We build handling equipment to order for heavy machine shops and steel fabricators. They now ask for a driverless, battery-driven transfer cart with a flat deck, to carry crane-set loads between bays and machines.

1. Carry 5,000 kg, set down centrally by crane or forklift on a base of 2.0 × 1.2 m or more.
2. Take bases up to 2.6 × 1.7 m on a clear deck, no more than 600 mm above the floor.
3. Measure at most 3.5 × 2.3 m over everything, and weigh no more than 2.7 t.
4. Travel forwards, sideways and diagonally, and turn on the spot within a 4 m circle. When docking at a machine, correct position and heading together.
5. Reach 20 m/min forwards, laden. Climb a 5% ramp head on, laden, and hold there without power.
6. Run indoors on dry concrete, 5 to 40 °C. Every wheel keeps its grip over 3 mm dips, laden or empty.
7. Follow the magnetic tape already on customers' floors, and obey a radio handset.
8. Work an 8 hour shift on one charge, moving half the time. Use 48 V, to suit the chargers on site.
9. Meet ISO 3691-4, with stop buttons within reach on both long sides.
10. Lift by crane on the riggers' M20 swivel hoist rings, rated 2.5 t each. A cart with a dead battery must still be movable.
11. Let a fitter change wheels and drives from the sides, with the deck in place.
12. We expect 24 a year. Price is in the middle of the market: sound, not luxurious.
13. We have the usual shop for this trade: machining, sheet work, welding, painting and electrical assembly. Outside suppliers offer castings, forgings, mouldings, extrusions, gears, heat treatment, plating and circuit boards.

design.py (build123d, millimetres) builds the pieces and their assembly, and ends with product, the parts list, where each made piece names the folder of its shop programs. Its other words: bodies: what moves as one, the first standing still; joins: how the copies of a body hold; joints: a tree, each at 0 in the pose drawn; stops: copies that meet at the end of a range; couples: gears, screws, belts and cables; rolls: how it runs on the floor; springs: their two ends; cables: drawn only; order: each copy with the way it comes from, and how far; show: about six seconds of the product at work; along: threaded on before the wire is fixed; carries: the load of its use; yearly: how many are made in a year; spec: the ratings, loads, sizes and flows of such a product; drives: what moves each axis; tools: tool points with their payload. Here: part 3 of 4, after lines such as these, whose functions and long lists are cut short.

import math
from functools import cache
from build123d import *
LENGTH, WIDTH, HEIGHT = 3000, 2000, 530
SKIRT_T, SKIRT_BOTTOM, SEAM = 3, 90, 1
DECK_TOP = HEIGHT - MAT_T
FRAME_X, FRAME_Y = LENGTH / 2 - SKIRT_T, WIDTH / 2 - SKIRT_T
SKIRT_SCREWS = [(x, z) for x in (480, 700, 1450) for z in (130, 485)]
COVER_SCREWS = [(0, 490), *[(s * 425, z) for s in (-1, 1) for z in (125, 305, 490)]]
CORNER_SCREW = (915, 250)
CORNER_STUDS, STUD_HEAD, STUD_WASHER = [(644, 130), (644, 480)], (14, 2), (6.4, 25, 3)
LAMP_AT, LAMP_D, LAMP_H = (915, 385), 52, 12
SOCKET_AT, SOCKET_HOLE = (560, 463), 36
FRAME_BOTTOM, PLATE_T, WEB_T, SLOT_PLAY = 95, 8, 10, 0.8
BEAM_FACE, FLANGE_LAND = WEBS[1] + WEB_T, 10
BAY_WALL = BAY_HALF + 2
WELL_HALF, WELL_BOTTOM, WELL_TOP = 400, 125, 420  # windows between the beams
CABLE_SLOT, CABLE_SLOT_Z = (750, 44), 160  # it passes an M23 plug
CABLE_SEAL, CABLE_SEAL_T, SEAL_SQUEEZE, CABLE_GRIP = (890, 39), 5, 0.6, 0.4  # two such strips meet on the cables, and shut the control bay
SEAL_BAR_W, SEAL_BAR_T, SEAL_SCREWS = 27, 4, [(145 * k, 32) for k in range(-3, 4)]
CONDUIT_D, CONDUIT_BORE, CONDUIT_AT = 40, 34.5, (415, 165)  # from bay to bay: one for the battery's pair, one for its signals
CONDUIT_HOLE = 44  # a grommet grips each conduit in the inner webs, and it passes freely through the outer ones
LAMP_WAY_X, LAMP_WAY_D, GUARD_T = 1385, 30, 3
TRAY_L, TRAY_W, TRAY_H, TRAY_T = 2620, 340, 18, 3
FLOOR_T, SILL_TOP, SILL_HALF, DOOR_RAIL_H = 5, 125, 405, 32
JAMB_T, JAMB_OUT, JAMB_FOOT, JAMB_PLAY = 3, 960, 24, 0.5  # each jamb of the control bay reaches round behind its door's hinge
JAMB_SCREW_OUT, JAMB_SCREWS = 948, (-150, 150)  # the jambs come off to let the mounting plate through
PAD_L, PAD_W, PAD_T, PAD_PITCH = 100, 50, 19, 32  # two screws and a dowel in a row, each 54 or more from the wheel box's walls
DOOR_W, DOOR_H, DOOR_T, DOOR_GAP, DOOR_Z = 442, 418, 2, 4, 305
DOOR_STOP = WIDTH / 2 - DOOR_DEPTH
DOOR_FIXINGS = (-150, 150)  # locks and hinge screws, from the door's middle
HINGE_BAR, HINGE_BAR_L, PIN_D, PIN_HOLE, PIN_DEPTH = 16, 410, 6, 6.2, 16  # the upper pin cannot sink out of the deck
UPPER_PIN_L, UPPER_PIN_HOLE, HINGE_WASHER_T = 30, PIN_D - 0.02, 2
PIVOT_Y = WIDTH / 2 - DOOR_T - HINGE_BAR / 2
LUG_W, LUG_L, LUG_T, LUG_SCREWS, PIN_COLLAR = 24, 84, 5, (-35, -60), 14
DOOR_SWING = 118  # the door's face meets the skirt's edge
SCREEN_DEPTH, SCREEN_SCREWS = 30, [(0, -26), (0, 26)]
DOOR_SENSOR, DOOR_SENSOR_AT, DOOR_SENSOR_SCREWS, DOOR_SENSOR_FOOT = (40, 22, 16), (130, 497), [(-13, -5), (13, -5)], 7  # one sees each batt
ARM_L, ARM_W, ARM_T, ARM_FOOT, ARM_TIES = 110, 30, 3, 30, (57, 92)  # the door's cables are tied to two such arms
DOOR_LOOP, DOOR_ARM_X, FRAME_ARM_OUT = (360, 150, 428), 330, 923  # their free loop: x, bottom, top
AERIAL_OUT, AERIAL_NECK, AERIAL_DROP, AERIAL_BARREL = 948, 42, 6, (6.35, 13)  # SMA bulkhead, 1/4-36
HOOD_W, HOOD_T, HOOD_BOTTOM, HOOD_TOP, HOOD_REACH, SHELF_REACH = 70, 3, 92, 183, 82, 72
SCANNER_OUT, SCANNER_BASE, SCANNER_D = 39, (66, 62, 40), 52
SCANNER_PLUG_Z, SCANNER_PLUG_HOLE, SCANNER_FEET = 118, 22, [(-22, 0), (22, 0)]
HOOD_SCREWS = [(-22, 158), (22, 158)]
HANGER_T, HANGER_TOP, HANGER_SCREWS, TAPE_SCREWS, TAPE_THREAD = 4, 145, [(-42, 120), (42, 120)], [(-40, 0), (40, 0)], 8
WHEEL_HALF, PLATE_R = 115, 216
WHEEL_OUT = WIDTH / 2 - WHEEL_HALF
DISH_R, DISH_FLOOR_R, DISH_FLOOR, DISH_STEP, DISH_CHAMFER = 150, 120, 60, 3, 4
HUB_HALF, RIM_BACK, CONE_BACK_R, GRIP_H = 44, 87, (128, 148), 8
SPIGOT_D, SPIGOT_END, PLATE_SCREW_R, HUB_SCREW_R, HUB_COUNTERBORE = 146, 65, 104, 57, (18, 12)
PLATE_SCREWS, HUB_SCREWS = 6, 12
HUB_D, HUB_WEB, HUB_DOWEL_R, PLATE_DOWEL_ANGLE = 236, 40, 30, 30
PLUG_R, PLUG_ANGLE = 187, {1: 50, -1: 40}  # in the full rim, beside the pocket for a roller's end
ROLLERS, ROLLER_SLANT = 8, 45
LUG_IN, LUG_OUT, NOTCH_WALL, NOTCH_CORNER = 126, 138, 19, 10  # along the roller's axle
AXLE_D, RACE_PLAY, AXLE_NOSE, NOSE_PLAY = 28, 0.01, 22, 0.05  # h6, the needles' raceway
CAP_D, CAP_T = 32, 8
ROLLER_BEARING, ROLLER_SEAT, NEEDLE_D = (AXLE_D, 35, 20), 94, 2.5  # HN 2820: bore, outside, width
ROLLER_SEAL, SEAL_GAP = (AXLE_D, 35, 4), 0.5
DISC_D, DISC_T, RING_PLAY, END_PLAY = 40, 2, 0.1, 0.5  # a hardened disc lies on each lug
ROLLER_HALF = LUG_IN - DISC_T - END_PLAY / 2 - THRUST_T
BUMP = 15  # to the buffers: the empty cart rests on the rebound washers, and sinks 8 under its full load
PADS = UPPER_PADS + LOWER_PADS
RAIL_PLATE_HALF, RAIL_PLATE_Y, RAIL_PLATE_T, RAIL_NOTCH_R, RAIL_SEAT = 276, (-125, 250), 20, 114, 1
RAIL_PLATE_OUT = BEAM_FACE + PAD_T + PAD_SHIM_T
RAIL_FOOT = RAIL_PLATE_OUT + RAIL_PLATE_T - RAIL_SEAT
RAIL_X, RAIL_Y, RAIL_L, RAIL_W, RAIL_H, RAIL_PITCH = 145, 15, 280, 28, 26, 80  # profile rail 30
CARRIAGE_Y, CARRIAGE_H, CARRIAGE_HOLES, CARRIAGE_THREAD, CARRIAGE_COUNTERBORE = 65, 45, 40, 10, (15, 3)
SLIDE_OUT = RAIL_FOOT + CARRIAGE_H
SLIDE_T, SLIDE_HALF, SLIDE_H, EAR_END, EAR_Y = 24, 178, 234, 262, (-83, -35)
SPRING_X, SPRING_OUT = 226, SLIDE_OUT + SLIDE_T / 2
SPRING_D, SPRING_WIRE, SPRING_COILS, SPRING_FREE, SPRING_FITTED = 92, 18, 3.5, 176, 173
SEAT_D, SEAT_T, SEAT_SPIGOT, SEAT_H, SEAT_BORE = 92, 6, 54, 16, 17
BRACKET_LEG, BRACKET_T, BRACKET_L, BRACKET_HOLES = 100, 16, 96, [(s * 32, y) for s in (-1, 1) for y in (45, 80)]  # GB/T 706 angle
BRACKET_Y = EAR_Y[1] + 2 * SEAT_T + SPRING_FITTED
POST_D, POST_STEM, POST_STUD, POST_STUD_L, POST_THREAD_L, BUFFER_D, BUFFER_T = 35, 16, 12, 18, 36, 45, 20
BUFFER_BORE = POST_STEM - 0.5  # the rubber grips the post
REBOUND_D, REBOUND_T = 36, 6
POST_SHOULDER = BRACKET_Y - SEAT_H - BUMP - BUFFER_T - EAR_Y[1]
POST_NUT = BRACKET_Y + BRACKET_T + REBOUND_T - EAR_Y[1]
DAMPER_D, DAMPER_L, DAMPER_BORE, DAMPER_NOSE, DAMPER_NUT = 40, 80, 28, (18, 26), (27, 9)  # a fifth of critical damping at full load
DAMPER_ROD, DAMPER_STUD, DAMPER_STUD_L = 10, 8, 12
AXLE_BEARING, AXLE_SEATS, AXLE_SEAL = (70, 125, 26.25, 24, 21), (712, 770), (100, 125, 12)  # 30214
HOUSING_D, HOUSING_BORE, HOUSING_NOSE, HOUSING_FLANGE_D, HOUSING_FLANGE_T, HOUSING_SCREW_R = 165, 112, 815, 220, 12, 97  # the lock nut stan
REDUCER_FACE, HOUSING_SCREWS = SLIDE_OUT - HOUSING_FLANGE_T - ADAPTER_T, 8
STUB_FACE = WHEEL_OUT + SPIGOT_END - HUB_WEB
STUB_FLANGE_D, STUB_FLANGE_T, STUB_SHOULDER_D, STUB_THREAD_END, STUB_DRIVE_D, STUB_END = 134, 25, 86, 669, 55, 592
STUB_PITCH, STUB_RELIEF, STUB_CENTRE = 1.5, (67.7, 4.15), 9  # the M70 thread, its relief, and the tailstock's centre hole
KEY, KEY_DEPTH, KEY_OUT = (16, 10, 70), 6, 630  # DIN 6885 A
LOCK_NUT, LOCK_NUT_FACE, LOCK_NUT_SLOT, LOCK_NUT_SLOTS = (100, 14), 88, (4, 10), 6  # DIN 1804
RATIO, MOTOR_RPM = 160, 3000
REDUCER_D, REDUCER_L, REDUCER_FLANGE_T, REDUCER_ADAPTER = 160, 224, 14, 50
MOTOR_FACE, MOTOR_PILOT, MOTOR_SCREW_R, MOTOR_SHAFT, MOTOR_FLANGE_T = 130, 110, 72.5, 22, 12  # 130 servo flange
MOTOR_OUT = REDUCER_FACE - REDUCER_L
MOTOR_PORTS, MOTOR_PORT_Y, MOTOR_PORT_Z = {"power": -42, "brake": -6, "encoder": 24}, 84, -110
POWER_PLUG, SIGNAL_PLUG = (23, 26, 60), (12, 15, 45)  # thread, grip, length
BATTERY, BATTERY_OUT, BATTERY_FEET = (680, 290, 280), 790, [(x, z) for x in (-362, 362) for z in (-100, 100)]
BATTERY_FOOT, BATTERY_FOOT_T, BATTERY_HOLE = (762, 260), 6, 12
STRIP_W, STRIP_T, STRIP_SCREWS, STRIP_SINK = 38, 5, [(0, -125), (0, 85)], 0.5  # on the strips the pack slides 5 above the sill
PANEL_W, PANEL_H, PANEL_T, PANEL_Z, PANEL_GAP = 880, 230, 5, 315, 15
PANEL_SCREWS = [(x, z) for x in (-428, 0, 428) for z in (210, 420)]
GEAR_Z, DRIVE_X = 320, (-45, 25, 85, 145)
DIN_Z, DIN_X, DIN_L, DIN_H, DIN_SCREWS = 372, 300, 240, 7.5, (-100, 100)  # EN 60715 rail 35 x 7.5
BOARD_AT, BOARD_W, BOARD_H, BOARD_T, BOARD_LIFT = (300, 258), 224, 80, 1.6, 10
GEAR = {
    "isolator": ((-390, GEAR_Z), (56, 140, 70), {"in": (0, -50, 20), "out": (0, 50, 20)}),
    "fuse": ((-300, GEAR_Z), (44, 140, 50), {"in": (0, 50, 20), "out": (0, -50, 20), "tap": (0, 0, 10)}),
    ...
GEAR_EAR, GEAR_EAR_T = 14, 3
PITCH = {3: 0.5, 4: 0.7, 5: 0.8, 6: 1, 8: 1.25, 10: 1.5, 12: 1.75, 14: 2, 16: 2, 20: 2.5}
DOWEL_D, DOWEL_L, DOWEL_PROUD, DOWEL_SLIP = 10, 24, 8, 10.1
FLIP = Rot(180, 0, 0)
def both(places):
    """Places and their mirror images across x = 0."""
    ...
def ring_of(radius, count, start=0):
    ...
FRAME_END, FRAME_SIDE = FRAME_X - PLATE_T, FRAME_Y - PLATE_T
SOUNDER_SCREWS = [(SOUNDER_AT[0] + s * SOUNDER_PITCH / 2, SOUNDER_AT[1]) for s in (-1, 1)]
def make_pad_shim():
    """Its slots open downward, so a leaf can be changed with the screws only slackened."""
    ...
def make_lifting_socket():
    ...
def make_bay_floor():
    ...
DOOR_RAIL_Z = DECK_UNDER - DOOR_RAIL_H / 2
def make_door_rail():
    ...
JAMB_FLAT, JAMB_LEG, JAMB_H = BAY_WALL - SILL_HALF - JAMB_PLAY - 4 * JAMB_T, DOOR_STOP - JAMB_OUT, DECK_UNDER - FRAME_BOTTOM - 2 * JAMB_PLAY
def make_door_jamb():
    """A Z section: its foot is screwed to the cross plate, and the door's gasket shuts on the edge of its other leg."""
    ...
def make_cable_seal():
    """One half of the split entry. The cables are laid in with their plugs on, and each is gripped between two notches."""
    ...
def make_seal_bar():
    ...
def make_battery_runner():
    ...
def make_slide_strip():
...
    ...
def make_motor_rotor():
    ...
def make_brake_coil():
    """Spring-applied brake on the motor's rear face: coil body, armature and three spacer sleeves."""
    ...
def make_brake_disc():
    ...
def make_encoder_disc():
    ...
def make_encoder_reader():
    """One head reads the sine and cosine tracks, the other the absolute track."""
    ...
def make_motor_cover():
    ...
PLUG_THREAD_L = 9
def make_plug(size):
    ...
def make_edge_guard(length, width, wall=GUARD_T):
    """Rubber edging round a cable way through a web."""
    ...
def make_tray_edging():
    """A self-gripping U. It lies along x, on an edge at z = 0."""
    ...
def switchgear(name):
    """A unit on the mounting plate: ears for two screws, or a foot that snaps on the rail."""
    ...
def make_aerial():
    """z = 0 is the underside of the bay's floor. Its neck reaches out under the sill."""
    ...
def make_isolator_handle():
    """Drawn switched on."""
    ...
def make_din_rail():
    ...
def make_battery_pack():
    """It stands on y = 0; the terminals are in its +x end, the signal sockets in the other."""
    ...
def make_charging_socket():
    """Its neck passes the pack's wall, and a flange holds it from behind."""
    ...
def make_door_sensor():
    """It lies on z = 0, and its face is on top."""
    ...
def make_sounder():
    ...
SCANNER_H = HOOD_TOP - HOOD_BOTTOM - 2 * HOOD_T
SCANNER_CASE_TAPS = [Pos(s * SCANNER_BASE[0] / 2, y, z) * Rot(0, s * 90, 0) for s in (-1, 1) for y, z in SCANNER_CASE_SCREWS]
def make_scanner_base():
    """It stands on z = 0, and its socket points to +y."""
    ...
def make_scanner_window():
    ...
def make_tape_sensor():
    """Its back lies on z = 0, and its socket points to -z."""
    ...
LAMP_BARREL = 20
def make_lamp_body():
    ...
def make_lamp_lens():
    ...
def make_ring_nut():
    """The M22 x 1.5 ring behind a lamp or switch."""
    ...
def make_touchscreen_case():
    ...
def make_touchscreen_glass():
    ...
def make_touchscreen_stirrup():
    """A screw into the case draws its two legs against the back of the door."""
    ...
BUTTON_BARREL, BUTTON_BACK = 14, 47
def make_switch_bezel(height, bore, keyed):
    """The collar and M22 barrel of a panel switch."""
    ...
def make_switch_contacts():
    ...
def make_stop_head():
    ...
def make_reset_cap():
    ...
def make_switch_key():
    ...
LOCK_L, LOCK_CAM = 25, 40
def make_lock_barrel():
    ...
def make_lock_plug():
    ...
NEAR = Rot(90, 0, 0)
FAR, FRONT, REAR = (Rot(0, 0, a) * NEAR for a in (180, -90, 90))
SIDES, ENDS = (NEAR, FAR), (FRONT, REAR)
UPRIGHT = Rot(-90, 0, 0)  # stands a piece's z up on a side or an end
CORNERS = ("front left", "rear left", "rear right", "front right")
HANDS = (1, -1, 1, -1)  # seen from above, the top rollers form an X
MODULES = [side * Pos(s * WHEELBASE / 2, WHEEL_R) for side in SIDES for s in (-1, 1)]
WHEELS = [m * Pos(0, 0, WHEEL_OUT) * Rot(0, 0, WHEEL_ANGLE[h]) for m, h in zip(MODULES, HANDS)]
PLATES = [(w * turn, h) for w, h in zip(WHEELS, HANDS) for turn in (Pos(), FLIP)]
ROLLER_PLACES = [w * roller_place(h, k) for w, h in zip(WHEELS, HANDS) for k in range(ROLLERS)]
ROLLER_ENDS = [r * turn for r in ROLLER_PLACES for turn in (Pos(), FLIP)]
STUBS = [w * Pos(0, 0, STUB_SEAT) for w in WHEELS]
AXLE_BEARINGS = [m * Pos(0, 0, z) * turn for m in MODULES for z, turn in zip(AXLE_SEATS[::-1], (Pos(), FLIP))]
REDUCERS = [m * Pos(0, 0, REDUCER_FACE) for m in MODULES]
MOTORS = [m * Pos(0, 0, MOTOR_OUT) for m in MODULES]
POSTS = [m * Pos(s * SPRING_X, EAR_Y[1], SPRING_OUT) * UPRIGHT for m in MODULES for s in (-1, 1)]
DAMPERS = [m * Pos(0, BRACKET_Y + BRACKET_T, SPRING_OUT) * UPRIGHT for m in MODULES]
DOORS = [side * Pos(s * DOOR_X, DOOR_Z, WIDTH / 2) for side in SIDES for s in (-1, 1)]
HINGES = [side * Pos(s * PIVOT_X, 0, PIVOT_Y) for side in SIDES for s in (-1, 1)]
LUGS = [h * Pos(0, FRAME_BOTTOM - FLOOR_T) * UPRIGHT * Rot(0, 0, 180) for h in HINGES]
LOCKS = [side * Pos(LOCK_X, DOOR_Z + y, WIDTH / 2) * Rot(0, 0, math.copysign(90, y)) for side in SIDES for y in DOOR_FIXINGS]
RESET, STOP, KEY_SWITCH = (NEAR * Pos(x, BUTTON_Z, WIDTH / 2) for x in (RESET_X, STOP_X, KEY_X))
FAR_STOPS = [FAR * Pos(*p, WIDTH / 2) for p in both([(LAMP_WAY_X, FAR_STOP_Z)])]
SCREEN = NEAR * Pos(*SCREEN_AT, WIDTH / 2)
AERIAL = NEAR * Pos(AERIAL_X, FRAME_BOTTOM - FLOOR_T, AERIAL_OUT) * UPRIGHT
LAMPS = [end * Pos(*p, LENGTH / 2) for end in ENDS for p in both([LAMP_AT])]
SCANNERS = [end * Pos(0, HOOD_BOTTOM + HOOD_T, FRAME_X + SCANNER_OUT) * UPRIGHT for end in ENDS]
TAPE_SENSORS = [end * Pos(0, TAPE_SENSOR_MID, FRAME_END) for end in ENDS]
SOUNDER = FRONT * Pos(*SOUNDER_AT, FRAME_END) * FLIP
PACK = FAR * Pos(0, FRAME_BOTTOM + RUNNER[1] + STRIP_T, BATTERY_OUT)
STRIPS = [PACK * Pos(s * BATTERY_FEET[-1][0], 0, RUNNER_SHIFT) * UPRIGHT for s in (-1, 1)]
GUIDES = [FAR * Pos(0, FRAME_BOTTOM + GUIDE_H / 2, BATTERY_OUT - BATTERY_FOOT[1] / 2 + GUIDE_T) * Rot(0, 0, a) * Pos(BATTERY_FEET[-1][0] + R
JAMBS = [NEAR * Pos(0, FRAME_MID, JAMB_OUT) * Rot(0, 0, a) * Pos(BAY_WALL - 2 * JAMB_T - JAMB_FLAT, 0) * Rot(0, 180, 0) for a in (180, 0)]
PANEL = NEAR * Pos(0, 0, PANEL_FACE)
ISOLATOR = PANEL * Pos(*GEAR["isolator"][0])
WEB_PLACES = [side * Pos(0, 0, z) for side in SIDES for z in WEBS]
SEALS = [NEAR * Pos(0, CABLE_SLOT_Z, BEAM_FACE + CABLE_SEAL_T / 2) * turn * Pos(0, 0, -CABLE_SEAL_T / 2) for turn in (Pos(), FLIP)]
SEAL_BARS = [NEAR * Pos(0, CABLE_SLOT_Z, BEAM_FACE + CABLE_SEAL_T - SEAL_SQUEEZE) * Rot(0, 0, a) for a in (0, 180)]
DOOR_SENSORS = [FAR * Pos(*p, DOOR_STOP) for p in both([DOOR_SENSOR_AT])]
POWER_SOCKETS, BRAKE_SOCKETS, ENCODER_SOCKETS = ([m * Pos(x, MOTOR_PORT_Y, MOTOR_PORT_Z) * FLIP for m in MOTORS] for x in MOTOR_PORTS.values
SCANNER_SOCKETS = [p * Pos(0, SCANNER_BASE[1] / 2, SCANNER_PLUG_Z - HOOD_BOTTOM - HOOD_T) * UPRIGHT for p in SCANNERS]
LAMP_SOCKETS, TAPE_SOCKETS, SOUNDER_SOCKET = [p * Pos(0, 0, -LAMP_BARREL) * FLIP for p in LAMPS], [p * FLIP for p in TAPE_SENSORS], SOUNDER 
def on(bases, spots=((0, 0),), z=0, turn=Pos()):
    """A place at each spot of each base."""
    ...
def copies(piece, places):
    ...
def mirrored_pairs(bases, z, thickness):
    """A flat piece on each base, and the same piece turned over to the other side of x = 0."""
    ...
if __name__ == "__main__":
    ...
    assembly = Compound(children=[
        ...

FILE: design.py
        *copies(make_lifting_socket(), on(ENDS, both([SOCKET_AT]), FRAME_END)),  # Lifting socket
        *copies(make_bay_floor(), [Rot(0, 0, a) * Pos(0, 0, FRAME_BOTTOM - FLOOR_T) for a in (180, 0)]),  # Bay floor
        *copies(make_door_rail(), on(SIDES, [(0, DOOR_RAIL_Z)], DOOR_STOP)),  # Door rail
        *copies(make_door_jamb(), JAMBS),  # Door jamb
        *copies(make_button_screw(5, 10), on(JAMBS, [(-JAMB_FLAT - JAMB_T, y) for y in JAMB_SCREWS], JAMB_OUT - JAMB_SCREW_OUT, Rot(0, 90, 0))),  # Jamb screw
        *copies(make_battery_runner(), on(STRIPS, z=-STRIP_T)),  # Battery runner
        *copies(make_battery_guide(), GUIDES),  # Battery guide
        *copies(make_slide_strip(), STRIPS),  # Slide strip
        *copies(make_sunk_screw(5, 12), on(STRIPS, STRIP_SCREWS, -STRIP_SINK)),  # Strip screw
        Pos(0, 0, WELL_BOTTOM) * make_cable_tray(),  # Cable tray-1
        *copies(make_tray_edging(), [Pos(0, s * (TRAY_W - TRAY_T) / 2, WELL_BOTTOM + TRAY_H) for s in (-1, 1)]),  # Tray edging
        *copies(make_ring(CONDUIT_BORE, CONDUIT_D, 2 * BEAM_FACE), on([NEAR], both([CONDUIT_AT]), -BEAM_FACE)),  # Conduit
        *copies(make_edge_guard(CONDUIT_HOLE, CONDUIT_HOLE, (CONDUIT_HOLE - CONDUIT_D + CABLE_GRIP) / 2), on(WEB_PLACES[::2], both([CONDUIT_AT]))),  # Conduit grommet
        WEB_PLACES[0] * Pos(0, CABLE_SLOT_Z) * make_edge_guard(*CABLE_SLOT),  # Edge guard-1
        *copies(make_cable_seal(), SEALS),  # Cable seal
        *copies(make_seal_bar(), SEAL_BARS),  # Seal bar
        *copies(make_button_screw(5, 16), on(SEAL_BARS, SEAL_SCREWS, SEAL_BAR_T)),  # Seal screw
        *copies(make_edge_guard(LAMP_WAY_D, LAMP_WAY_D), on(WEB_PLACES, both([(LAMP_WAY_X, LAMP_AT[1])]))),  # Grommet

        *copies(make_side_skirt(), mirrored_pairs([NEAR], FRAME_Y, SKIRT_T)),  # Side skirt
        *copies(make_far_side_skirt(), mirrored_pairs([FAR], FRAME_Y, SKIRT_T)),  # Far side skirt
        *copies(make_corner_skirt_left(), on(ENDS, z=LENGTH / 2)),  # Corner skirt left
        *copies(make_corner_skirt_right(), on(ENDS, z=LENGTH / 2)),  # Corner skirt right
        *copies(make_end_cover(), on(ENDS, z=FRAME_X)),  # End cover
        *copies(make_button_screw(6, 12), on(SIDES, both(SKIRT_SCREWS), WIDTH / 2) + on(ENDS, COVER_SCREWS + both([CORNER_SCREW]), LENGTH / 2)),  # Skirt screw
        *copies(make_weld_stud(20), on(ENDS, both(CORNER_STUDS), FRAME_X, FLIP)),  # Skirt stud
        *copies(make_nut(6, 10, 5.2, 1.8), on(ENDS, both(CORNER_STUDS), FRAME_END - STUD_WASHER[2], FLIP)),  # Skirt nut
        *copies(make_ring(*STUD_WASHER), on(ENDS, both(CORNER_STUDS), FRAME_END, FLIP)),  # Skirt washer
        *copies(make_left_door(), DOORS[::2]),  # Left door
        DOORS[1] * make_control_door(),  # Control door-1
        DOORS[3] * make_battery_door(),  # Battery door-1
        *copies(make_door_gasket(), [DOORS[0] * Rot(0, 0, 180), DOORS[1]]),  # Door gasket
        NEAR * Pos(DOOR_ARM_X, DOOR_LOOP[1] - 3, WIDTH / 2 - DOOR_T - 2 * ARM_T) * UPRIGHT * Rot(0, 0, -90) * make_cable_arm(),  # Door cable arm-1
        NEAR * Pos(BAY_WALL - 2 * ARM_T, DOOR_LOOP[2] + 3 + ARM_T, FRAME_ARM_OUT) * UPRIGHT * make_cable_arm(),  # Frame cable arm-1
        *copies(make_hinge_bar(), on(HINGES, [(0, DOOR_Z)])),  # Hinge bar
        *copies(make_button_screw(5, 12), on(HINGES, [(0, DOOR_Z + y) for y in DOOR_FIXINGS], WIDTH / 2 - PIVOT_Y)),  # Hinge screw
        *copies(make_dowel(PIN_D, UPPER_PIN_L), on(HINGES, [(0, DECK_TOP - 1 - UPPER_PIN_L)], turn=UPRIGHT)),  # Upper hinge pin
        *copies(make_ring(6.4, PIN_COLLAR, HINGE_WASHER_T), on(HINGES, [(0, DOOR_Z + DOOR_H / 2)], turn=UPRIGHT)),  # Hinge washer
        *copies(make_hinge_lug(), LUGS),  # Hinge lug
        *copies(make_hinge_pin(), LUGS),  # Lower hinge pin
        *copies(make_button_screw(5, 10), on(LUGS, [(0, y) for y in LUG_SCREWS], -LUG_T, FLIP)),  # Lug screw
        *copies(make_lock_barrel(), LOCKS),  # Lock barrel
        *copies(make_lock_plug(), LOCKS),  # Lock plug
        *copies(make_nut(19, 22, 3), on(LOCKS, z=-DOOR_T - 3)),  # Lock nut

        *copies(make_pad_shim(), on(MODULES, PADS, BEAM_FACE + PAD_T)),  # Pad shim
        *copies(make_rail_plate(), on(MODULES, z=RAIL_PLATE_OUT)),  # Rail plate
        *copies(make_dowel(DOWEL_D, DOWEL_L), on(MODULES, MODULE_DOWELS, RAIL_PLATE_OUT + DOWEL_PROUD - DOWEL_L)),  # Pad dowel
        *copies(make_cap_screw(16, 45), on(MODULES, MODULE_SCREWS, RAIL_PLATE_OUT + RAIL_PLATE_T + 3)),  # Module screw
        *copies(make_ring(17, 30, 3), on(MODULES, MODULE_SCREWS, RAIL_PLATE_OUT + RAIL_PLATE_T)),  # Module washer
        *copies(make_profile_rail(), on(MODULES, both([(RAIL_X, RAIL_Y)]), RAIL_FOOT)),  # Profile rail

        *copies(make_cap_screw(8, 30), on(MODULES, RAIL_TAPS, RAIL_FOOT + RAIL_H - 12)),  # Rail screw
        *copies(make_rail_carriage(), on(MODULES, CARRIAGES, RAIL_FOOT)),  # Rail carriage
        *copies(make_slide_plate(), on(MODULES, z=SLIDE_OUT)),  # Slide plate
        *copies(make_cap_screw(8, 30), on(MODULES, CARRIAGE_SCREWS, SLIDE_OUT + SLIDE_T - CARRIAGE_COUNTERBORE[1])),  # Carriage screw
        *copies(make_spring_bracket(), on(MODULES, both([(SPRING_X, BRACKET_Y)]), RAIL_PLATE_OUT + RAIL_PLATE_T)),  # Spring bracket
        *copies(make_spring_bracket(), on(MODULES, [(0, BRACKET_Y)], RAIL_PLATE_OUT + RAIL_PLATE_T)),  # Damper bracket
        *copies(make_cap_screw(12, 35), on(MODULES, BRACKET_TAPS, RAIL_PLATE_OUT + RAIL_PLATE_T + BRACKET_T)),  # Bracket screw
        *copies(make_spring_seat(), [p * seat for p in POSTS for seat in (Pos(), Pos(0, 0, BRACKET_Y - EAR_Y[1]) * FLIP)]),  # Spring seat
        *copies(make_spring_post(), POSTS),  # Spring post
        *copies(make_suspension_spring(), on(POSTS, z=SEAT_T)),  # Suspension spring
        *copies(make_ring(BUFFER_BORE, BUFFER_D, BUFFER_T), on(POSTS, z=POST_SHOULDER)),  # Buffer
        *copies(make_ring(BUFFER_BORE, REBOUND_D, REBOUND_T), on(POSTS, z=POST_NUT - REBOUND_T)),  # Rebound washer
        *copies(make_preload_nut(), on(POSTS, z=POST_NUT)),  # Preload nut
        *copies(make_damper_body(), DAMPERS),  # Damper body
        *copies(make_damper_rod(), on(MODULES, [(0, SLIDE_H / 2)], SPRING_OUT, UPRIGHT)),  # Damper rod
        *copies(make_nut(DAMPER_NOSE[0], *DAMPER_NUT), on(DAMPERS, z=-BRACKET_T, turn=FLIP)),  # Damper nut

        *copies(make_axle_housing(), on(MODULES, z=SLIDE_OUT)),  # Axle housing
        *copies(make_reducer_adapter(), on(MODULES, z=SLIDE_OUT - HOUSING_FLANGE_T)),  # Reducer adapter
        *copies(make_cap_screw(12, 55), on(MODULES, HOUSING_TAPS, SLIDE_OUT + SLIDE_T)),  # Housing screw
        *copies(make_axle_bearing_cup(), AXLE_BEARINGS),  # Axle bearing cup
        *copies(make_axle_bearing_cone(), AXLE_BEARINGS),  # Axle bearing cone
        *copies(make_lip_seal(AXLE_SEAL), on(MODULES, z=HOUSING_NOSE - 1, turn=FLIP)),  # Axle seal
        *copies(make_stub_axle(), STUBS),  # Stub axle
        *copies(make_lock_nut(), on(STUBS, z=STUB_NUT_FACE, turn=FLIP)),  # Bearing nut
        *copies(make_parallel_key(), on(STUBS, [(STUB_DRIVE_D / 2 - KEY_DEPTH, 0)], KEY_OUT - STUB_FACE, Rot(0, 90, 0))),  # Axle key
        *copies(make_dowel(DOWEL_D, DOWEL_L), on(STUBS, [(HUB_DOWEL_R, 0)], DOWEL_PROUD - DOWEL_L)),  # Axle dowel
        *copies(make_reducer_case(), REDUCERS),  # Reducer case
        *copies(make_reducer_output(), on(STUBS, z=REDUCER_FACE - STUB_FACE)),  # Reducer output
        *copies(make_reducer_input(), REDUCERS),  # Reducer input
        *copies(make_cap_screw(10, 35), on(REDUCERS, REDUCER_TAPS, -REDUCER_FLANGE_T, FLIP)),  # Reducer screw
        *copies(make_motor_case(), MOTORS),  # Motor case
        *copies(make_motor_stator(), MOTORS),  # Motor stator
        *copies(make_motor_rotor(), MOTORS),  # Motor rotor
        *copies(make_brake_coil(), MOTORS),  # Brake coil
        *copies(make_brake_disc(), MOTORS),  # Brake disc
        *copies(make_encoder_disc(), MOTORS),  # Encoder disc
        *copies(make_encoder_reader(), MOTORS),  # Encoder reader
        *copies(make_motor_cover(), MOTORS),  # Motor cover
        *copies(make_cap_screw(8, 25), on(MOTORS, MOTOR_TAPS, -MOTOR_FLANGE_T, FLIP)),  # Motor screw

        *copies(make_wheel_hub(), WHEELS),  # Wheel hub
        *copies(make_cap_screw(10, 50), on(WHEELS, ring_of(HUB_SCREW_R, HUB_SCREWS), SPIGOT_END - HUB_COUNTERBORE[1])),  # Hub screw
        *copies(make_wheel_plate_right_hand(), [p for p, hand in PLATES if hand > 0]),  # Wheel plate right hand
        *copies(make_wheel_plate_left_hand(), [p for p, hand in PLATES if hand < 0]),  # Wheel plate left hand
        *copies(make_cap_screw(14, 35), on([p for p, hand in PLATES], ring_of(PLATE_SCREW_R, PLATE_SCREWS), DISH_FLOOR)),  # Plate screw
        *copies(make_dowel(DOWEL_D, DOWEL_L), on([p for p, hand in PLATES], ring_of(PLATE_SCREW_R, 1, PLATE_DOWEL_ANGLE), HUB_HALF + DOWEL_PROUD - DOWEL_L)),  # Plate dowel
        *copies(make_sunk_screw(10, 20), [p * Rot(0, 0, PLUG_ANGLE[hand]) * Pos(PLUG_R, 0, WHEEL_HALF) for p, hand in PLATES]),  # Plate plug
        *copies(make_roller_core(), ROLLER_PLACES),  # Roller core
        *copies(make_roller_tread(), ROLLER_PLACES),  # Roller tread
        *copies(make_roller_bearing_cup(), on(ROLLER_ENDS, z=ROLLER_SEAT)),  # Roller bearing cup
        *copies(make_roller_bearing_needles(), on(ROLLER_ENDS, z=ROLLER_SEAT)),  # Roller bearing needles
        *copies(make_lip_seal(ROLLER_SEAL), on(ROLLER_ENDS, z=ROLLER_SEAT + ROLLER_BEARING[2] + SEAL_GAP + ROLLER_SEAL[2], turn=FLIP)),  # Roller seal
        *copies(make_thrust_ring(), on(ROLLER_ENDS, z=ROLLER_HALF)),  # Thrust ring
        *copies(make_roller_spacer(), on(ROLLER_ENDS[::2], z=AXLE_SHOULDER)),  # Roller spacer
        *copies(make_ring(AXLE_D + RING_PLAY, DISC_D, DISC_T), on(ROLLER_ENDS[1::2], z=LUG_IN - DISC_T)),  # Roller shim
        *copies(make_roller_axle(), ROLLER_PLACES),  # Roller axle
        *copies(make_axle_washer(), on(ROLLER_PLACES, z=LUG_OUT + CAP_T)),  # Axle washer
        *copies(make_sunk_screw(10, 25), on(ROLLER_PLACES, z=LUG_OUT + CAP_T)),  # Axle screw

        PACK * make_battery_pack(),  # Battery pack-1
        PACK * make_charging_socket(),  # Charging socket-1
        *copies(make_cap_screw(10, 25), [PACK * Pos(x, BATTERY_FOOT_T, z) * UPRIGHT for x, z in BATTERY_FEET]),  # Battery screw
        *copies(make_door_sensor(), DOOR_SENSORS),  # Door sensor
        *copies(make_cap_screw(4, 12), on(DOOR_SENSORS, DOOR_SENSOR_SCREWS, DOOR_SENSOR_FOOT)),  # Door sensor screw
        PANEL * make_mounting_plate(),  # Mounting plate-1
        *copies(make_standoff(6, PANEL_GAP, 10, 10, 12), on([NEAR], PANEL_SCREWS, BEAM_FACE)),  # Panel standoff
        *copies(make_button_screw(6, 12), on([PANEL], PANEL_SCREWS)),  # Panel screw
        ISOLATOR * switchgear("isolator"),  # Isolator-1
        ISOLATOR * make_isolator_handle(),  # Isolator handle-1
        PANEL * Pos(*GEAR["fuse"][0]) * switchgear("fuse"),  # Main fuse-1
        PANEL * Pos(*GEAR["towing socket"][0]) * switchgear("towing socket"),  # Towing socket-1
        PANEL * Pos(*GEAR["contactor"][0]) * switchgear("contactor"),  # Main contactor-1
        PANEL * Pos(*GEAR["distributor"][0]) * switchgear("distributor"),  # Distribution block-1
        *copies(switchgear("drive"), on([PANEL], [(x, GEAR_Z) for x in DRIVE_X])),  # Servo drive
        *copies(make_cap_screw(5, 8), on([PANEL], GEAR_SCREWS, GEAR_EAR_T)),  # Gear screw
        PANEL * Pos(DIN_X, DIN_Z) * make_din_rail(),  # Mounting rail-1
        *copies(make_button_screw(5, 6), on([PANEL], DIN_TAPS, 1)),  # Mounting rail screw
        PANEL * Pos(*GEAR["converter"][0]) * switchgear("converter"),  # Converter-1
        PANEL * Pos(*GEAR["safety relay"][0]) * switchgear("safety relay"),  # Safety relay-1
        PANEL * Pos(*GEAR["controller"][0]) * switchgear("controller"),  # Controller-1
        PANEL * Pos(*GEAR["receiver"][0]) * switchgear("receiver"),  # Radio receiver-1
        AERIAL * make_aerial(),  # Aerial-1
        AERIAL * Pos(0, 0, FLOOR_T) * make_nut(AERIAL_BARREL[0], 10, 2),  # Aerial nut-1
        PANEL * Pos(*BOARD_AT, BOARD_LIFT) * make_output_board(),  # Output board-1
        *copies(make_standoff(3, BOARD_LIFT, 6, 5.5, 6), on([PANEL], BOARD_TAPS)),  # Board standoff
        *copies(make_cap_screw(3, 6), on([PANEL], BOARD_TAPS, BOARD_LIFT + BOARD_T)),  # Board screw

        SCREEN * make_touchscreen_case(),  # Touchscreen case-1
        SCREEN * make_touchscreen_glass(),  # Touchscreen glass-1
        *copies(make_touchscreen_stirrup(), on([SCREEN], SCREEN_SCREWS)),  # Touchscreen stirrup
        *copies(make_button_screw(5, 10), on([SCREEN], SCREEN_SCREWS, -SCREEN_DEPTH - 3, FLIP)),  # Touchscreen screw
        RESET * make_switch_bezel(11, 22.5, True),  # Reset bezel-1
        RESET * make_reset_cap(),  # Reset cap-1
        RESET * Pos(0, 0, -DOOR_T) * make_ring_nut(),  # Reset nut-1
        RESET * make_switch_contacts(),  # Reset contacts-1
        *copies(make_switch_bezel(11, 18, False), [STOP, *FAR_STOPS]),  # Stop collar
        *copies(make_stop_head(), [STOP, *FAR_STOPS]),  # Stop head
        *copies(make_ring_nut(), on([STOP], z=-DOOR_T) + on(FAR_STOPS, z=-SKIRT_T)),  # Stop nut
        *copies(make_switch_contacts(), [STOP, *FAR_STOPS]),  # Stop contacts
        KEY_SWITCH * make_switch_bezel(9, 19, True),  # Key switch bezel-1
        KEY_SWITCH * Rot(0, 0, 90) * make_switch_key(),  # Key switch key-1
        KEY_SWITCH * Pos(0, 0, -DOOR_T) * make_ring_nut(),  # Key switch nut-1
        KEY_SWITCH * make_switch_contacts(),  # Key switch contacts-1
        *copies(make_lamp_body(), LAMPS),  # Lamp body
        *copies(make_lamp_lens(), LAMPS),  # Lamp lens
        *copies(make_ring_nut(), on(LAMPS, z=-SKIRT_T)),  # Lamp nut
        *copies(make_scanner_bracket(), on(ENDS, z=FRAME_X)),  # Scanner bracket
        *copies(make_button_screw(6, 12), on(ENDS, HOOD_SCREWS, FRAME_X + HOOD_T)),  # Scanner bracket screw
        *copies(make_scanner_base(), SCANNERS),  # Scanner base
        *copies(make_scanner_window(), SCANNERS),  # Scanner window
        *copies(make_button_screw(4, 6), [p * tap for p in SCANNERS for tap in SCANNER_CASE_TAPS]),  # Scanner case screw
        *copies(make_button_screw(5, 10), on(SCANNERS, SCANNER_FEET, -HOOD_T, FLIP)),  # Scanner screw
        *copies(make_cap_screw(8, 12), on(SCANNERS, z=SCANNER_H + HOOD_T)),  # Hood screw
        *copies(make_sensor_hanger(), on(ENDS, z=FRAME_END)),  # Sensor hanger
        *copies(make_button_screw(6, 10), on(ENDS, HANGER_SCREWS, FRAME_END - HANGER_T, FLIP)),  # Hanger screw
        *copies(make_tape_sensor(), TAPE_SENSORS),  # Tape sensor
        *copies(make_button_screw(5, 10), on(TAPE_SENSORS, TAPE_SCREWS, -HANGER_T, FLIP)),  # Tape sensor screw
        SOUNDER * make_sounder(),  # Sounder-1
        *copies(make_button_screw(6, 10), on([FRONT], SOUNDER_SCREWS, FRAME_END - 3, FLIP)),  # Sounder screw
        *copies(make_plug(POWER_PLUG), POWER_SOCKETS),  # Power plug
        *copies(make_plug(SIGNAL_PLUG), [*BRAKE_SOCKETS, *LAMP_SOCKETS, *TAPE_SOCKETS, SOUNDER_SOCKET]),  # Signal plug
        *copies(make_plug(SIGNAL_PLUG), ENCODER_SOCKETS),  # Encoder plug
        *copies(make_plug(SIGNAL_PLUG), SCANNER_SOCKETS),  # Scanner plug
    ])


# ---------------------------------------------------------------- Pieces

def at(place, x=0, y=0, z=0):
    """A point of a place, in the cart's frame."""
    return [round(v, 3) for v in (place * Pos(x, y, z)).position]


def way(place, x=0, y=0, z=1):
    return [round(v, 6) for v in (place * Pos(x, y, z)).position - place.position]


def of(name, k=0, count=1):
    """The k-th lot of so many copies of a piece."""
    return [f"{name}-{k * count + i + 1}" for i in range(count)]


def made(name, material, finish, **more):
    return {name: {"folder": name.lower().replace(" ", "_"), "material": material, "finish": finish, **more}}


def unit(name, material, finish, grams, *threads, **more):
    return {"bought": name, "material": material, "finish": finish, "grams": grams, **({"threads": list(threads)} if threads else {}), **more}


def thread(male, d, pitch, start, end):
    return {"male": male, "d": d, "pitch": pitch, "from": list(start), "to": list(end)}


def socket_thread(place, d=SIGNAL_PLUG[0]):
    return thread(True, d, 1, at(place), at(place, z=PLUG_THREAD_L))


def standard(size, *names, finish="zinc steel"):
    return {name: {"bought": size, "finish": finish} for name in names}


S355, S235, CHROME_MOLY = "structural steel S355", "mild steel S235", "alloy steel 42CrMo4"
YELLOW, BLACK, GREY, WHEEL_GREY = "#f2b705 paint", "#1c1d1f paint", "#808384 paint", "#8a8886 paint"
MOTOR = "servo motor 48 V 1 kW 3000 rpm 3.2 N m, flange 130, with spring brake 24 V 20 W 5 N m and safety encoder, absolute with sine and cosine tracks, SIL 2, PL d"
REDUCER = f"planetary reducer 160, three stages, {RATIO}:1, 700 N m rated, 1100 peak, keyed hollow output 55"
RAIL = "profile rail 30 with two standard carriages, 280 long, 38.7 kN"
BIG_BEARING, SMALL_BEARING = "taper roller bearing 30214, 70 x 125 x 26.25", "full-complement drawn cup needle bearing HN2820, 28 x 35 x 20, 66 kN static"
DAMPER = "hydraulic damper, double acting, stroke 30, 20 kN s/m, 5 kN, nose M18 x 1.5, rod end M8"
AERIAL_NAME = "swivel stub aerial 2.4 GHz, SMA bulkhead"
LOCK = "cam lock 19 x 25, cam 40, keyed alike"
PACK_NAME = "lithium iron phosphate battery 48 V 230 Ah with protection circuit, thermistors, 200 A fuse and 175 A charging socket with two pilot contacts"
ISOLATOR_NAME = "battery isolator switch 48 V 250 A"
SCREEN_NAME, LAMP_NAME = "touchscreen 4.3 inch 24 V 5 W", "signal lamp 52 mm, LED 24 V 2 W, green, M12 socket"
SCANNER_NAME = "safety laser scanner 24 V 5 W, 3 m range, four sets of warning and protective fields, switched by two complementary input pairs, PL d, M12 socket with 12 pins"
RESET_NAME, STOP_NAME, KEY_NAME = "push button 22 mm, momentary, red, 1 NO, 10 A", "emergency stop button 22 mm, low 30 mm head, latching, 2 NC, 10 A", "keyed selector switch 22 mm, off and on, 1 NO, 10 A"
BARREL_THREAD, RING_THREAD = thread(True, 22, 1.5, (0, 0, -1.7), (0, 0, -BUTTON_BARREL)), thread(False, 22, 1.5, (0, 0, 0), (0, 0, -5))

pieces = {
    **made("Deck plate", S355, YELLOW), **made("Deck mat", "rubber NBR", "#6f777d rubber"),
    **{k: v for name in ("Beam web", "Beam flange", "Cross plate", "Middle rib", "Edge beam", "End plate", "Side plate", "Wheel pad", "Lifting socket", "Rail plate", "Spring bracket")
       for k, v in made(name, S355, BLACK).items()},
    **{k: v for name in ("Bay floor", "Door rail", "Door jamb", "Battery runner", "Battery guide", "Cable tray", "Scanner bracket") for k, v in made(name, S235, BLACK).items()},
    **made("Damper bracket", S355, BLACK, folder="spring_bracket"), **made("Pad shim", "stainless steel 304", "stainless steel"),
    **made("Slide strip", "acetal (POM)", "white plastic"), **made("Cable seal", "rubber EPDM", "black rubber"), **made("Seal bar", S235, "zinc steel"),
    **made("Sensor hanger", "aluminium 5052-H32", BLACK),  # it and its screws are not magnetic
    **{k: v for name in ("Side skirt", "Far side skirt", "Corner skirt left", "Corner skirt right", "End cover") for k, v in made(name, S235, YELLOW).items()},
    **{k: v for name in ("Left door", "Control door", "Battery door") for k, v in made(name, S235, GREY).items()},
    **made("Door cable arm", S235, GREY, folder="cable_arm"), **made("Frame cable arm", S235, BLACK, folder="cable_arm"),
    **made("Hinge bar", S235, "zinc steel"), **made("Hinge lug", S355, "zinc steel"), **made("Lower hinge pin", CHROME_MOLY, "blackened steel"),
    **made("Spring seat", "steel C45", "zinc steel"), **made("Suspension spring", "spring steel", "#1f4f9c paint"),
    **made("Spring post", "steel C45", "zinc steel", threads=[thread(True, POST_STUD, PITCH[POST_STUD], (0, 0, 0), (0, 0, -POST_STUD_L))]),
    **made("Slide plate", S355, BLACK, threads=[thread(False, POST_STUD, PITCH[POST_STUD], (x, y, SLIDE_T / 2), (x, y - POST_STUD_L, SLIDE_T / 2)) for x, y in both([(SPRING_X, EAR_Y[1])])]),
    **made("Axle housing", "steel C45", "blackened steel"), **made("Reducer adapter", "steel C45", "blackened steel"),
    **made("Stub axle", CHROME_MOLY, "bright steel"),
    **made("Wheel hub", "steel C45", "#6b6250 paint"),
    **made("Wheel plate right hand", "ductile iron", WHEEL_GREY), **made("Wheel plate left hand", "ductile iron", WHEEL_GREY),
    # The tread is polyurethane rubber of 95 Shore A, cured on its primed core
    **made("Roller core", "steel C45", "dark grey paint"), **made("Roller tread", "rubber PU", "#7a563a rubber"),
    **made("Roller axle", "case-hardening steel 16MnCr5", "zinc steel"), **made("Axle washer", "steel C45", "zinc steel"), **made("Roller spacer", CHROME_MOLY, "ground steel"), **made("Thrust ring", "phosphor bronze", "bronze"),
    **made("Mounting plate", S235, "zinc steel"), **made("Output board", "FR4", "green"),

    # Screws in wheels, axles and suspension are class 10.9. They and the posts' studs get threadlocker, dowels retaining compound, and neither is listed as a join
    **standard("ISO7380 M6x12", "Skirt screw", "Panel screw", "Scanner bracket screw"), **standard("ISO7380 M6x10", "Sounder screw"), **standard("ISO7380 M4x6", "Scanner case screw"),
    **standard("ISO7380 M6x10", "Hanger screw", finish="stainless steel"), **standard("ISO7380 M5x10", "Tape sensor screw", finish="stainless steel"), **standard("ISO10642 M5x12", "Strip screw"),
    **standard("ISO7380 M5x16", "Seal screw"), **standard("ISO4762 M4x12", "Door sensor screw"),
    **standard("ISO7380 M5x12", "Hinge screw"), **standard("ISO7380 M5x10", "Lug screw", "Jamb screw", "Scanner screw", "Touchscreen screw"), **standard("ISO7380 M5x6", "Mounting rail screw"),
    **standard("ISO4762 M16x45", "Module screw"), **standard("ISO7089 M16", "Module washer"), **standard("ISO4762 M14x35", "Plate screw", finish="chrome"),
    **standard("ISO4762 M12x55", "Housing screw"), **standard("ISO4762 M12x35", "Bracket screw"), **standard("ISO4762 M10x50", "Hub screw", finish="blackened steel"),
    **standard("ISO4762 M10x35", "Reducer screw"), **standard("ISO4762 M10x25", "Battery screw"), **standard("ISO4762 M8x30", "Carriage screw", "Rail screw"),
    **standard("ISO4762 M8x25", "Motor screw"), **standard("ISO4762 M8x12", "Hood screw", finish="blackened steel"), **standard("ISO4762 M5x8", "Gear screw"), **standard("ISO4762 M3x6", "Board screw"),
    **standard("ISO10642 M10x25", "Axle screw"), **standard("ISO10642 M10x20", "Plate plug"), **standard("ISO7040 M6", "Skirt nut"),
    **standard("ISO2338 10x24", "Pad dowel", "Axle dowel", "Plate dowel", finish="ground steel"),
    "Upper hinge pin": unit("hardened dowel pin 6 m6 x 30, steel, ISO 8734", "hardened steel, 60 HRC", "ground steel", 6.7),
    "Preload nut": unit("nylon-insert flange nut M16, class 8, DIN 6926", "steel, class 8", "zinc steel", 55, thread(False, 16, 2, (0, 0, 0), (0, 0, 16))),
    "Skirt stud": unit("projection weld stud M6 x 20, flat head 14 x 2, steel 4.8", "steel", "copper", 6, thread(True, 6, 1, (0, 0, STUD_HEAD[1] + 1), (0, 0, 20))),
    "Skirt washer": unit("thick penny washer 6.4 x 25 x 3", "steel", "zinc steel", 11),
    "Hinge washer": unit("spacer ring 6.4 x 14 x 2, acetal", "acetal (POM)", "black plastic", 0.35),
    "Panel standoff": unit("male-female hexagon standoff M6 x 15 + 10, 10 across flats, brass", "brass", "brass", 10.7,
                           thread(True, 6, 1, (0, 0, -1.5), (0, 0, -10)), thread(False, 6, 1, (0, 0, PANEL_GAP), (0, 0, PANEL_GAP - 12))),
    "Board standoff": unit("male-female hexagon standoff M3 x 10 + 6, 5.5 across flats, brass", "brass", "brass", 2.2,
                           thread(True, 3, 0.5, (0, 0, -0.75), (0, 0, -6)), thread(False, 3, 0.5, (0, 0, BOARD_LIFT), (0, 0, BOARD_LIFT - 6))),
    "Edge guard": unit("rubber edge grommet strip for 10 mm plate, 1550 long", "rubber", "black rubber", 175),
    "Tray edging": unit("self-gripping edge trim for 3 mm sheet, rubber EPDM, 2620 long", "rubber EPDM", "black rubber", 170),
    "Conduit": unit("rigid heavy-gauge conduit 40, PVC, EN 61386-21, 1230 long", "PVC", "grey plastic", 560),
    "Conduit grommet": unit("rubber grommet for a 44 mm hole, 10 mm panel, for 40 mm conduit", "rubber", "black rubber", 8),
    "Grommet": unit("rubber grommet for a 30 mm hole, 10 mm panel", "rubber", "black rubber", 7),
    "Door gasket": unit("self-adhesive hollow door seal 12 x 21, rubber EPDM, 1600 long", "rubber EPDM", "black rubber", 130),
    "Buffer": unit("buffer ring 45 x 15.5 x 20, polyurethane rubber 90 Shore A", "rubber", "#b5762e rubber", 33),
    "Rebound washer": unit("buffer ring 36 x 15.5 x 6, polyurethane rubber 90 Shore A", "rubber", "#b5762e rubber", 6),
    "Damper body": unit(DAMPER, "steel", "blackened steel", 520, thread(True, DAMPER_NOSE[0], 1.5, (0, 0, 0), (0, 0, -DAMPER_NOSE[1]))),
    "Damper rod": unit(DAMPER, "steel", "chrome", 100, thread(True, DAMPER_STUD, PITCH[DAMPER_STUD], (0, 0, 0), (0, 0, -DAMPER_STUD_L))),
    "Damper nut": unit("thin nut M18 x 1.5, ISO 8675", "steel", "zinc steel", 27, thread(False, DAMPER_NOSE[0], 1.5, (0, 0, 0), (0, 0, DAMPER_NUT[1]))),
    "Roller shim": unit("supporting ring S 28 x 40 x 2, DIN 988", "spring steel, hardened and ground", "ground steel", 10),
    "Lock barrel": unit(LOCK, "zinc die-cast", "chrome", 25, thread(True, 19, 1, (0, 0, 0), (0, 0, -LOCK_L))),
    "Lock plug": unit(LOCK, "zinc die-cast, with a zinc steel cam", "zinc steel", 30),
    "Lock nut": unit(LOCK, "zinc steel", "zinc steel", 3, thread(False, 19, 1, (0, 0, 0), (0, 0, 3))),

    "Profile rail": unit(RAIL, "bearing steel", "ground steel", 1250),
    "Rail carriage": unit(RAIL, "bearing steel", "ground steel", 880,
                          *[thread(False, 8, 1.25, (x, y, CARRIAGE_H), (x, y, CARRIAGE_H - CARRIAGE_THREAD)) for x, y in both([(CARRIAGE_HOLES / 2, s * CARRIAGE_HOLES / 2) for s in (-1, 1)])]),
    "Axle bearing cup": unit(BIG_BEARING, "bearing steel 100Cr6", "ground steel", 412), "Axle bearing cone": unit(BIG_BEARING, "bearing steel 100Cr6", "ground steel", 838),
    "Roller bearing cup": unit(SMALL_BEARING, "case-hardened sheet steel", "bright steel", 20), "Roller bearing needles": unit(SMALL_BEARING, "bearing steel 100Cr6", "ground steel", 24),
    "Axle seal": unit("rotary shaft seal 100 x 125 x 12, type A, nbr", "rubber", "black rubber", 95),
    "Roller seal": unit("shaft sealing ring G 28 x 35 x 4 for needle bearings, nbr", "rubber", "black rubber", 2.4),
    "Bearing nut": unit("slotted round nut M70 x 1.5, 100 x 14, DIN 1804, with locking insert", "steel", "blackened steel", 400, thread(False, 70, STUB_PITCH, (0, 0, 0), (0, 0, LOCK_NUT[1]))),
    "Axle key": unit("parallel key DIN6885 A 16 x 10 x 70, steel C45", "steel C45", "bright steel", 84),
    "Reducer case": unit(REDUCER, "steel", "#2b2b2b paint", 17000, *[thread(False, 8, 1.25, (x, y, -REDUCER_L), (x, y, 20 - REDUCER_L)) for x, y in MOTOR_TAPS]),
    "Reducer output": unit(REDUCER, "steel", "ground steel", 5800), "Reducer input": unit(REDUCER, "steel", "ground steel", 800),
    "Motor case": unit(MOTOR, "aluminium", "black paint", 2800,
                       *[socket_thread(Pos(x, MOTOR_PORT_Y, MOTOR_PORT_Z) * FLIP, (POWER_PLUG if name == "power" else SIGNAL_PLUG)[0]) for name, x in MOTOR_PORTS.items()]),
    "Motor stator": unit(MOTOR, "electrical steel and copper", "copper", 3600), "Motor rotor": unit(MOTOR, "steel", "ground steel", 2400),
    "Brake coil": unit(MOTOR, "steel", "zinc steel", 1500), "Brake disc": unit(MOTOR, "steel", "dark grey paint", 150),
    "Encoder disc": unit(MOTOR, "aluminium", "chrome", 40), "Encoder reader": unit(MOTOR, "PBT", "green plastic", 40), "Motor cover": unit(MOTOR, "aluminium", "black paint", 310),

    "Battery pack": unit(PACK_NAME, "steel", "#2f7d46 paint", 105000), "Charging socket": unit(PACK_NAME, "PC", "blue plastic", 250),
    "Isolator": unit(ISOLATOR_NAME, "PA6", "black plastic", 570), "Isolator handle": unit(ISOLATOR_NAME, "PA6", "red plastic", 30),
    "Main fuse": unit("fuse holder 80 V with 150 A main fuse and 15 A fused tap", "PA6", "#3a3a3a plastic", 350),
    "Towing socket": unit("socket box M12 24 V 4 A, for a hand-held brake release pack", "PA6", "#c8501e plastic", 70),
    "Main contactor": unit("DC contactor 48 V 250 A with precharge resistor, coil 24 V 8 W", "PA6", "#d8d8d2 plastic", 900),
    "Distribution block": unit("two-pole distribution block 250 A with four 32 A fused outlets", "PA6", "#5d6f8c plastic", 700),
    "Servo drive": unit("servo drive 48 V 30 A, 60 A peak, logic supply 24 V 8 W, CANopen Safety, with safe torque off, and safe speed and direction from a safety encoder", "aluminium", "#30343a paint", 950),
    "Mounting rail": unit("mounting rail EN 60715 35 x 7.5, 240 long", "steel", "zinc steel", 85),
    "Converter": unit("DC-DC converter 48 V to 24 V 10 A 240 W, 15 A for 3 s, with remote input", "aluminium", "#b9bcc0 paint", 600),
    "Safety relay": unit("programmable safety controller 24 V 6 W, 24 safe inputs, four relay outputs 6 A, eight field-select outputs, current-limited sensor supplies, CANopen Safety", "PA6", "yellow plastic", 300),
    "Controller": unit("AGV controller 24 V 10 W, CAN", "PA6", "#4a5560 plastic", 550),
    "Radio receiver": unit("radio remote receiver 24 V 2 W, 2.4 GHz, PL d, with two-channel stop output, two-channel lever output and aerial socket", "PA6", "orange plastic", 200),
    "Aerial": unit(AERIAL_NAME, "brass", "nickel", 18, thread(True, AERIAL_BARREL[0], 0.71, (0, 0, 0), (0, 0, AERIAL_BARREL[1]))),
    "Aerial nut": unit(AERIAL_NAME, "brass", "nickel", 1, thread(False, AERIAL_BARREL[0], 0.71, (0, 0, 0), (0, 0, 2))),
    "Touchscreen case": unit(SCREEN_NAME, "ABS", "#5f9cc0 plastic", 230, *[thread(False, 5, 0.8, (x, y, -SCREEN_DEPTH), (x, y, 10 - SCREEN_DEPTH)) for x, y in SCREEN_SCREWS]),

    "Touchscreen glass": unit(SCREEN_NAME, "glass", "#0c3258 plastic", 25),
    "Touchscreen stirrup": unit("mounting stirrup for a 4.3 inch touchscreen", "steel", "zinc steel", 45),
    "Reset bezel": unit(RESET_NAME, "PA6", "#a01c20 plastic", 12, BARREL_THREAD), "Reset cap": unit(RESET_NAME, "PC", "red plastic", 3),
    "Reset nut": unit(RESET_NAME, "PA6", "grey plastic", 3, RING_THREAD), "Reset contacts": unit(RESET_NAME, "PA6", "grey plastic", 30),
    "Stop collar": unit(STOP_NAME, "zinc die-cast", "chrome", 24, BARREL_THREAD), "Stop head": unit(STOP_NAME, "PA6", "red plastic", 9),
    "Stop nut": unit(STOP_NAME, "PA6", "grey plastic", 3, RING_THREAD), "Stop contacts": unit(STOP_NAME, "PA6", "grey plastic", 28),
    "Key switch bezel": unit(KEY_NAME, "PA6", "black plastic", 12, BARREL_THREAD), "Key switch key": unit(KEY_NAME, "zinc alloy", "black plastic", 24),
    "Key switch nut": unit(KEY_NAME, "PA6", "grey plastic", 3, RING_THREAD), "Key switch contacts": unit(KEY_NAME, "PA6", "grey plastic", 20),
    "Lamp body": unit(LAMP_NAME, "aluminium", "chrome", 50, thread(True, 22, 1.5, (0, 0, 0), (0, 0, -LAMP_BARREL)), socket_thread(Pos(0, 0, -LAMP_BARREL) * FLIP)),
    "Lamp lens": unit(LAMP_NAME, "PC", "white plastic", 15), "Lamp nut": unit(LAMP_NAME, "PA6", "black plastic", 3, RING_THREAD),
    "Scanner base": unit(SCANNER_NAME, "aluminium", "black paint", 240, *[thread(False, 5, 0.8, (x, y, 0), (x, y, 10)) for x, y in SCANNER_FEET],
                         *[thread(False, 4, 0.7, at(tap), at(tap, z=-8)) for tap in SCANNER_CASE_TAPS],
                         socket_thread(Pos(0, SCANNER_BASE[1] / 2, SCANNER_PLUG_Z - HOOD_BOTTOM - HOOD_T) * UPRIGHT)),
    "Scanner window": unit(SCANNER_NAME, "PC", "#24404e plastic", 90, thread(False, 8, 1.25, (0, 0, SCANNER_H), (0, 0, SCANNER_H - 12))),
    "Tape sensor": unit("magnetic tape guide sensor 24 V 1 W, 104 long, M12 socket", "aluminium", "#b48a45 paint", 90,
                        *[thread(False, 5, 0.8, (x, y, 0), (x, y, TAPE_THREAD)) for x, y in TAPE_SCREWS], socket_thread(FLIP)),
    "Door sensor": unit("inductive safety switch 24 V 0.5 W, range 5, two safe outputs, PL d, with moulded lead", "PBT", "yellow plastic", 30),
    "Sounder": unit("warning sounder 24 V 3 W, M12 socket", "ABS", "black plastic", 110, socket_thread(Pos(0, 0, 40))),
    "Power plug": unit("keyed power plug M23, 4 pins, 60 A peak", "zinc die-cast", "nickel", 120, thread(False, POWER_PLUG[0], 1, (0, 0, 0), (0, 0, PLUG_THREAD_L + 1))),
    **{name: unit(f"keyed moulded plug M12 A, {rating}", "PA6", "black plastic", 20, thread(False, SIGNAL_PLUG[0], 1, (0, 0, 0), (0, 0, PLUG_THREAD_L + 1)))
       for name, rating in (("Signal plug", "4 pins, 4 A"), ("Encoder plug", "8 pins, 2 A"), ("Scanner plug", "12 pins, 1.5 A"))},
}


# ---------------------------------------------------------------- Bodies, joints and joins

def wheel_plates(k):
    return of("Wheel plate right hand" if HANDS[k] > 0 else "Wheel plate left hand", k // 2, 2)


def lot(k, **counts):
    """The k-th lot of several pieces; an underscore in a name is a space."""
    return [copy for name, count in counts.items() for copy in of(name.replace("_", " "), k, count)]


def pairs(firsts, seconds, kind):
    return [[a, b, kind] for a in firsts for b in seconds]


bodies, joints, stops, couples, springs, drives, joins = {"frame": ["Deck plate-1"]}, [], [], [], [], [], []
AXLE_WAY = [0, 1, 0]
WHEEL_SPEED = MOTOR_RPM * 6 / RATIO  # degrees a second: 26.5 m/min

for k, (corner, module) in enumerate(zip(CORNERS, MODULES)):
    slide, wheel, motor, lift = (f"{corner} {part}" for part in ("slide", "wheel", "motor", "suspension"))
    bodies[slide] = [*lot(k, Slide_plate=1, Rail_carriage=4, Carriage_screw=16, Spring_post=2, Buffer=2, Rebound_washer=2, Preload_nut=2, Damper_rod=1, Axle_housing=1, Reducer_adapter=1, Housing_screw=8, Axle_bearing_cup=2,
                          Axle_seal=1, Reducer_case=1, Reducer_screw=8, Motor_case=1, Motor_stator=1, Brake_coil=1, Encoder_reader=1, Motor_cover=1, Motor_screw=4, Power_plug=1, Signal_plug=1, Encoder_plug=1), *of("Spring seat", k, 4)[::2]]
    bodies[wheel] = [*wheel_plates(k), *lot(k, Stub_axle=1, Axle_bearing_cone=2, Bearing_nut=1, Axle_key=1, Axle_dowel=1, Reducer_output=1, Wheel_hub=1, Hub_screw=HUB_SCREWS, Plate_screw=2 * PLATE_SCREWS,
                                            Plate_dowel=2, Plate_plug=2, Roller_spacer=ROLLERS, Roller_shim=ROLLERS, Roller_axle=ROLLERS, Axle_washer=ROLLERS, Axle_screw=ROLLERS)]
    bodies[motor] = lot(k, Motor_rotor=1, Brake_disc=1, Encoder_disc=1, Reducer_input=1)
    joints += [{"name": lift, "type": "slide", "on": "frame", "moves": slide, "at": at(module, z=SLIDE_OUT), "axis": [0, 0, 1], "range": [0, BUMP]},
               {"name": wheel, "type": "hinge", "on": slide, "moves": wheel, "at": at(module, z=WHEEL_OUT), "axis": AXLE_WAY},
               {"name": motor, "type": "hinge", "on": slide, "moves": motor, "at": at(module, z=MOTOR_OUT), "axis": AXLE_WAY}]
    stops += [{"joint": lift, "at": BUMP, "between": [of("Buffer", k, 2)[0], of("Spring seat", k, 4)[1]]},
              {"joint": lift, "at": 0, "between": [of("Rebound washer", k, 2)[0], of("Spring bracket", k, 2)[0]]}]
    couples += [{"follows": motor, "drive": wheel, "ratio": RATIO, "between": lot(k, Reducer_input=1, Reducer_output=1), "unit": True}]
    drives += [{"joint": wheel, "by": lot(k, Motor_stator=1, Motor_rotor=1), "rated": 450, "peak": 900, "speed": WHEEL_SPEED, "brake": True}]
    joins += [*pairs(of("Axle bearing cup", k, 2) + of("Axle seal", k), of("Axle housing", k), "press"), *pairs(lot(k, Axle_bearing_cone=2, Axle_key=1, Axle_dowel=1), of("Stub axle", k), "press"),
              *pairs(of("Plate dowel", k, 2), of("Wheel hub", k), "press"), *[[dowel, pad, "press"] for dowel, pad in zip(of("Pad dowel", k, 2), of("Wheel pad", k, 4))],
              *pairs(of("Wheel pad", k, 4), of("Beam web", k // 2, 2)[1:], "weld")]
    for i in range(ROLLERS):
        n, roller = k * ROLLERS + i, f"{corner} roller {i + 1}"
        bodies[roller] = lot(n, Roller_core=1, Roller_tread=1, Roller_bearing_cup=2, Roller_bearing_needles=2, Roller_seal=2, Thrust_ring=2)
        joints += [{"name": roller, "type": "hinge", "on": wheel, "moves": roller, "at": at(ROLLER_PLACES[n]), "axis": way(ROLLER_PLACES[n])}]
        joins += [[*lot(n, Roller_tread=1, Roller_core=1), "overmould"], *pairs(lot(n, Roller_bearing_cup=2, Roller_seal=2, Thrust_ring=2), of("Roller core", n), "press")]

for n, post in enumerate(POSTS):
    springs += [{"copy": f"Suspension spring-{n + 1}", "from": [f"{CORNERS[n // 2]} slide", at(post, z=SEAT_T)], "to": ["frame", at(post, z=SEAT_T + SPRING_FITTED)]}]
    joins += pairs(lot(n, Buffer=1, Rebound_washer=1), of("Spring post", n), "press")

DOOR_NAMES = ("power door", "control door", "left battery door", "right battery door")
DOOR_LEAVES = ("Left door-1", "Control door-1", "Left door-2", "Battery door-1")
SKIRT_COPIES = lot(0, Side_skirt=2, Far_side_skirt=2)
for k, (name, leaf) in enumerate(zip(DOOR_NAMES, DOOR_LEAVES)):
    unlocked = {f"lock {n + 1}": 90 for n in (k // 2 * 2, k // 2 * 2 + 1)}
    bodies[name] = [leaf, *lot(k, Hinge_bar=1, Hinge_screw=2), *(lot(k // 2, Lock_barrel=2, Lock_nut=2) if k % 2 else []), *(of("Door gasket", k) if k < 2 else [])]
    joints += [{"name": name, "type": "hinge", "on": "frame", "moves": name, "at": at(HINGES[k], y=DOOR_Z), "axis": [0, 0, 1 if k % 2 else -1], "range": [0, DOOR_SWING],
                "after": unlocked if k % 2 else {**unlocked, DOOR_NAMES[k + 1]: 90}}]
    stops += [{"joint": name, "at": 0, "between": [leaf, f"Door rail-{k // 2 + 1}"]}, {"joint": name, "at": DOOR_SWING, "between": [leaf, SKIRT_COPIES[k]]}]
    joins += [[f"Upper hinge pin-{k + 1}", "Deck plate-1", "press"], [*lot(k, Lower_hinge_pin=1, Hinge_lug=1), "press"]]
for n, lock in enumerate(LOCKS):
    bodies[f"lock {n + 1}"] = of("Lock plug", n)
    joints += [{"name": f"lock {n + 1}", "type": "hinge", "on": DOOR_NAMES[n // 2 * 2 + 1], "moves": f"lock {n + 1}", "at": at(lock), "axis": way(lock), "range": [0, 90], "holds_by": lot(n, Lock_plug=1, Lock_barrel=1)}]
bodies["control door"] += lot(0, Door_cable_arm=1, Touchscreen_case=1, Touchscreen_glass=1, Touchscreen_stirrup=2, Touchscreen_screw=2, Reset_bezel=1, Reset_nut=1, Reset_contacts=1, Stop_collar=1, Stop_nut=1, Stop_contacts=1,
                              Key_switch_bezel=1, Key_switch_nut=1, Key_switch_contacts=1)
bodies.update({"reset button": ["Reset cap-1"], "key switch": ["Key switch key-1"], "isolator": ["Isolator handle-1"]})
joints += [{"name": "reset button", "type": "slide", "on": "control door", "moves": "reset button", "at": at(RESET), "axis": way(RESET, z=-1), "range": [0, 4]},
           {"name": "isolator", "type": "hinge", "on": "frame", "moves": "isolator", "at": at(ISOLATOR), "axis": way(ISOLATOR), "range": [0, 90], "holds_by": ["Isolator handle-1", "Isolator-1"]},
           {"name": "key switch", "type": "hinge", "on": "control door", "moves": "key switch", "at": at(KEY_SWITCH), "axis": way(KEY_SWITCH), "range": [0, 90], "holds_by": ["Key switch key-1", "Key switch bezel-1"]}]
for n, (name, base, place) in enumerate(zip(("stop button", "rear stop button", "front stop button"), ("control door", "frame", "frame"), (STOP, *FAR_STOPS))):
    bodies[name] = of("Stop head", n)  # it also turns to release
    joints += [{"name": name, "type": "slide", "on": base, "moves": name, "at": at(place), "axis": way(place, z=-1), "range": [0, 5], "holds_by": lot(n, Stop_head=1, Stop_collar=1)}]
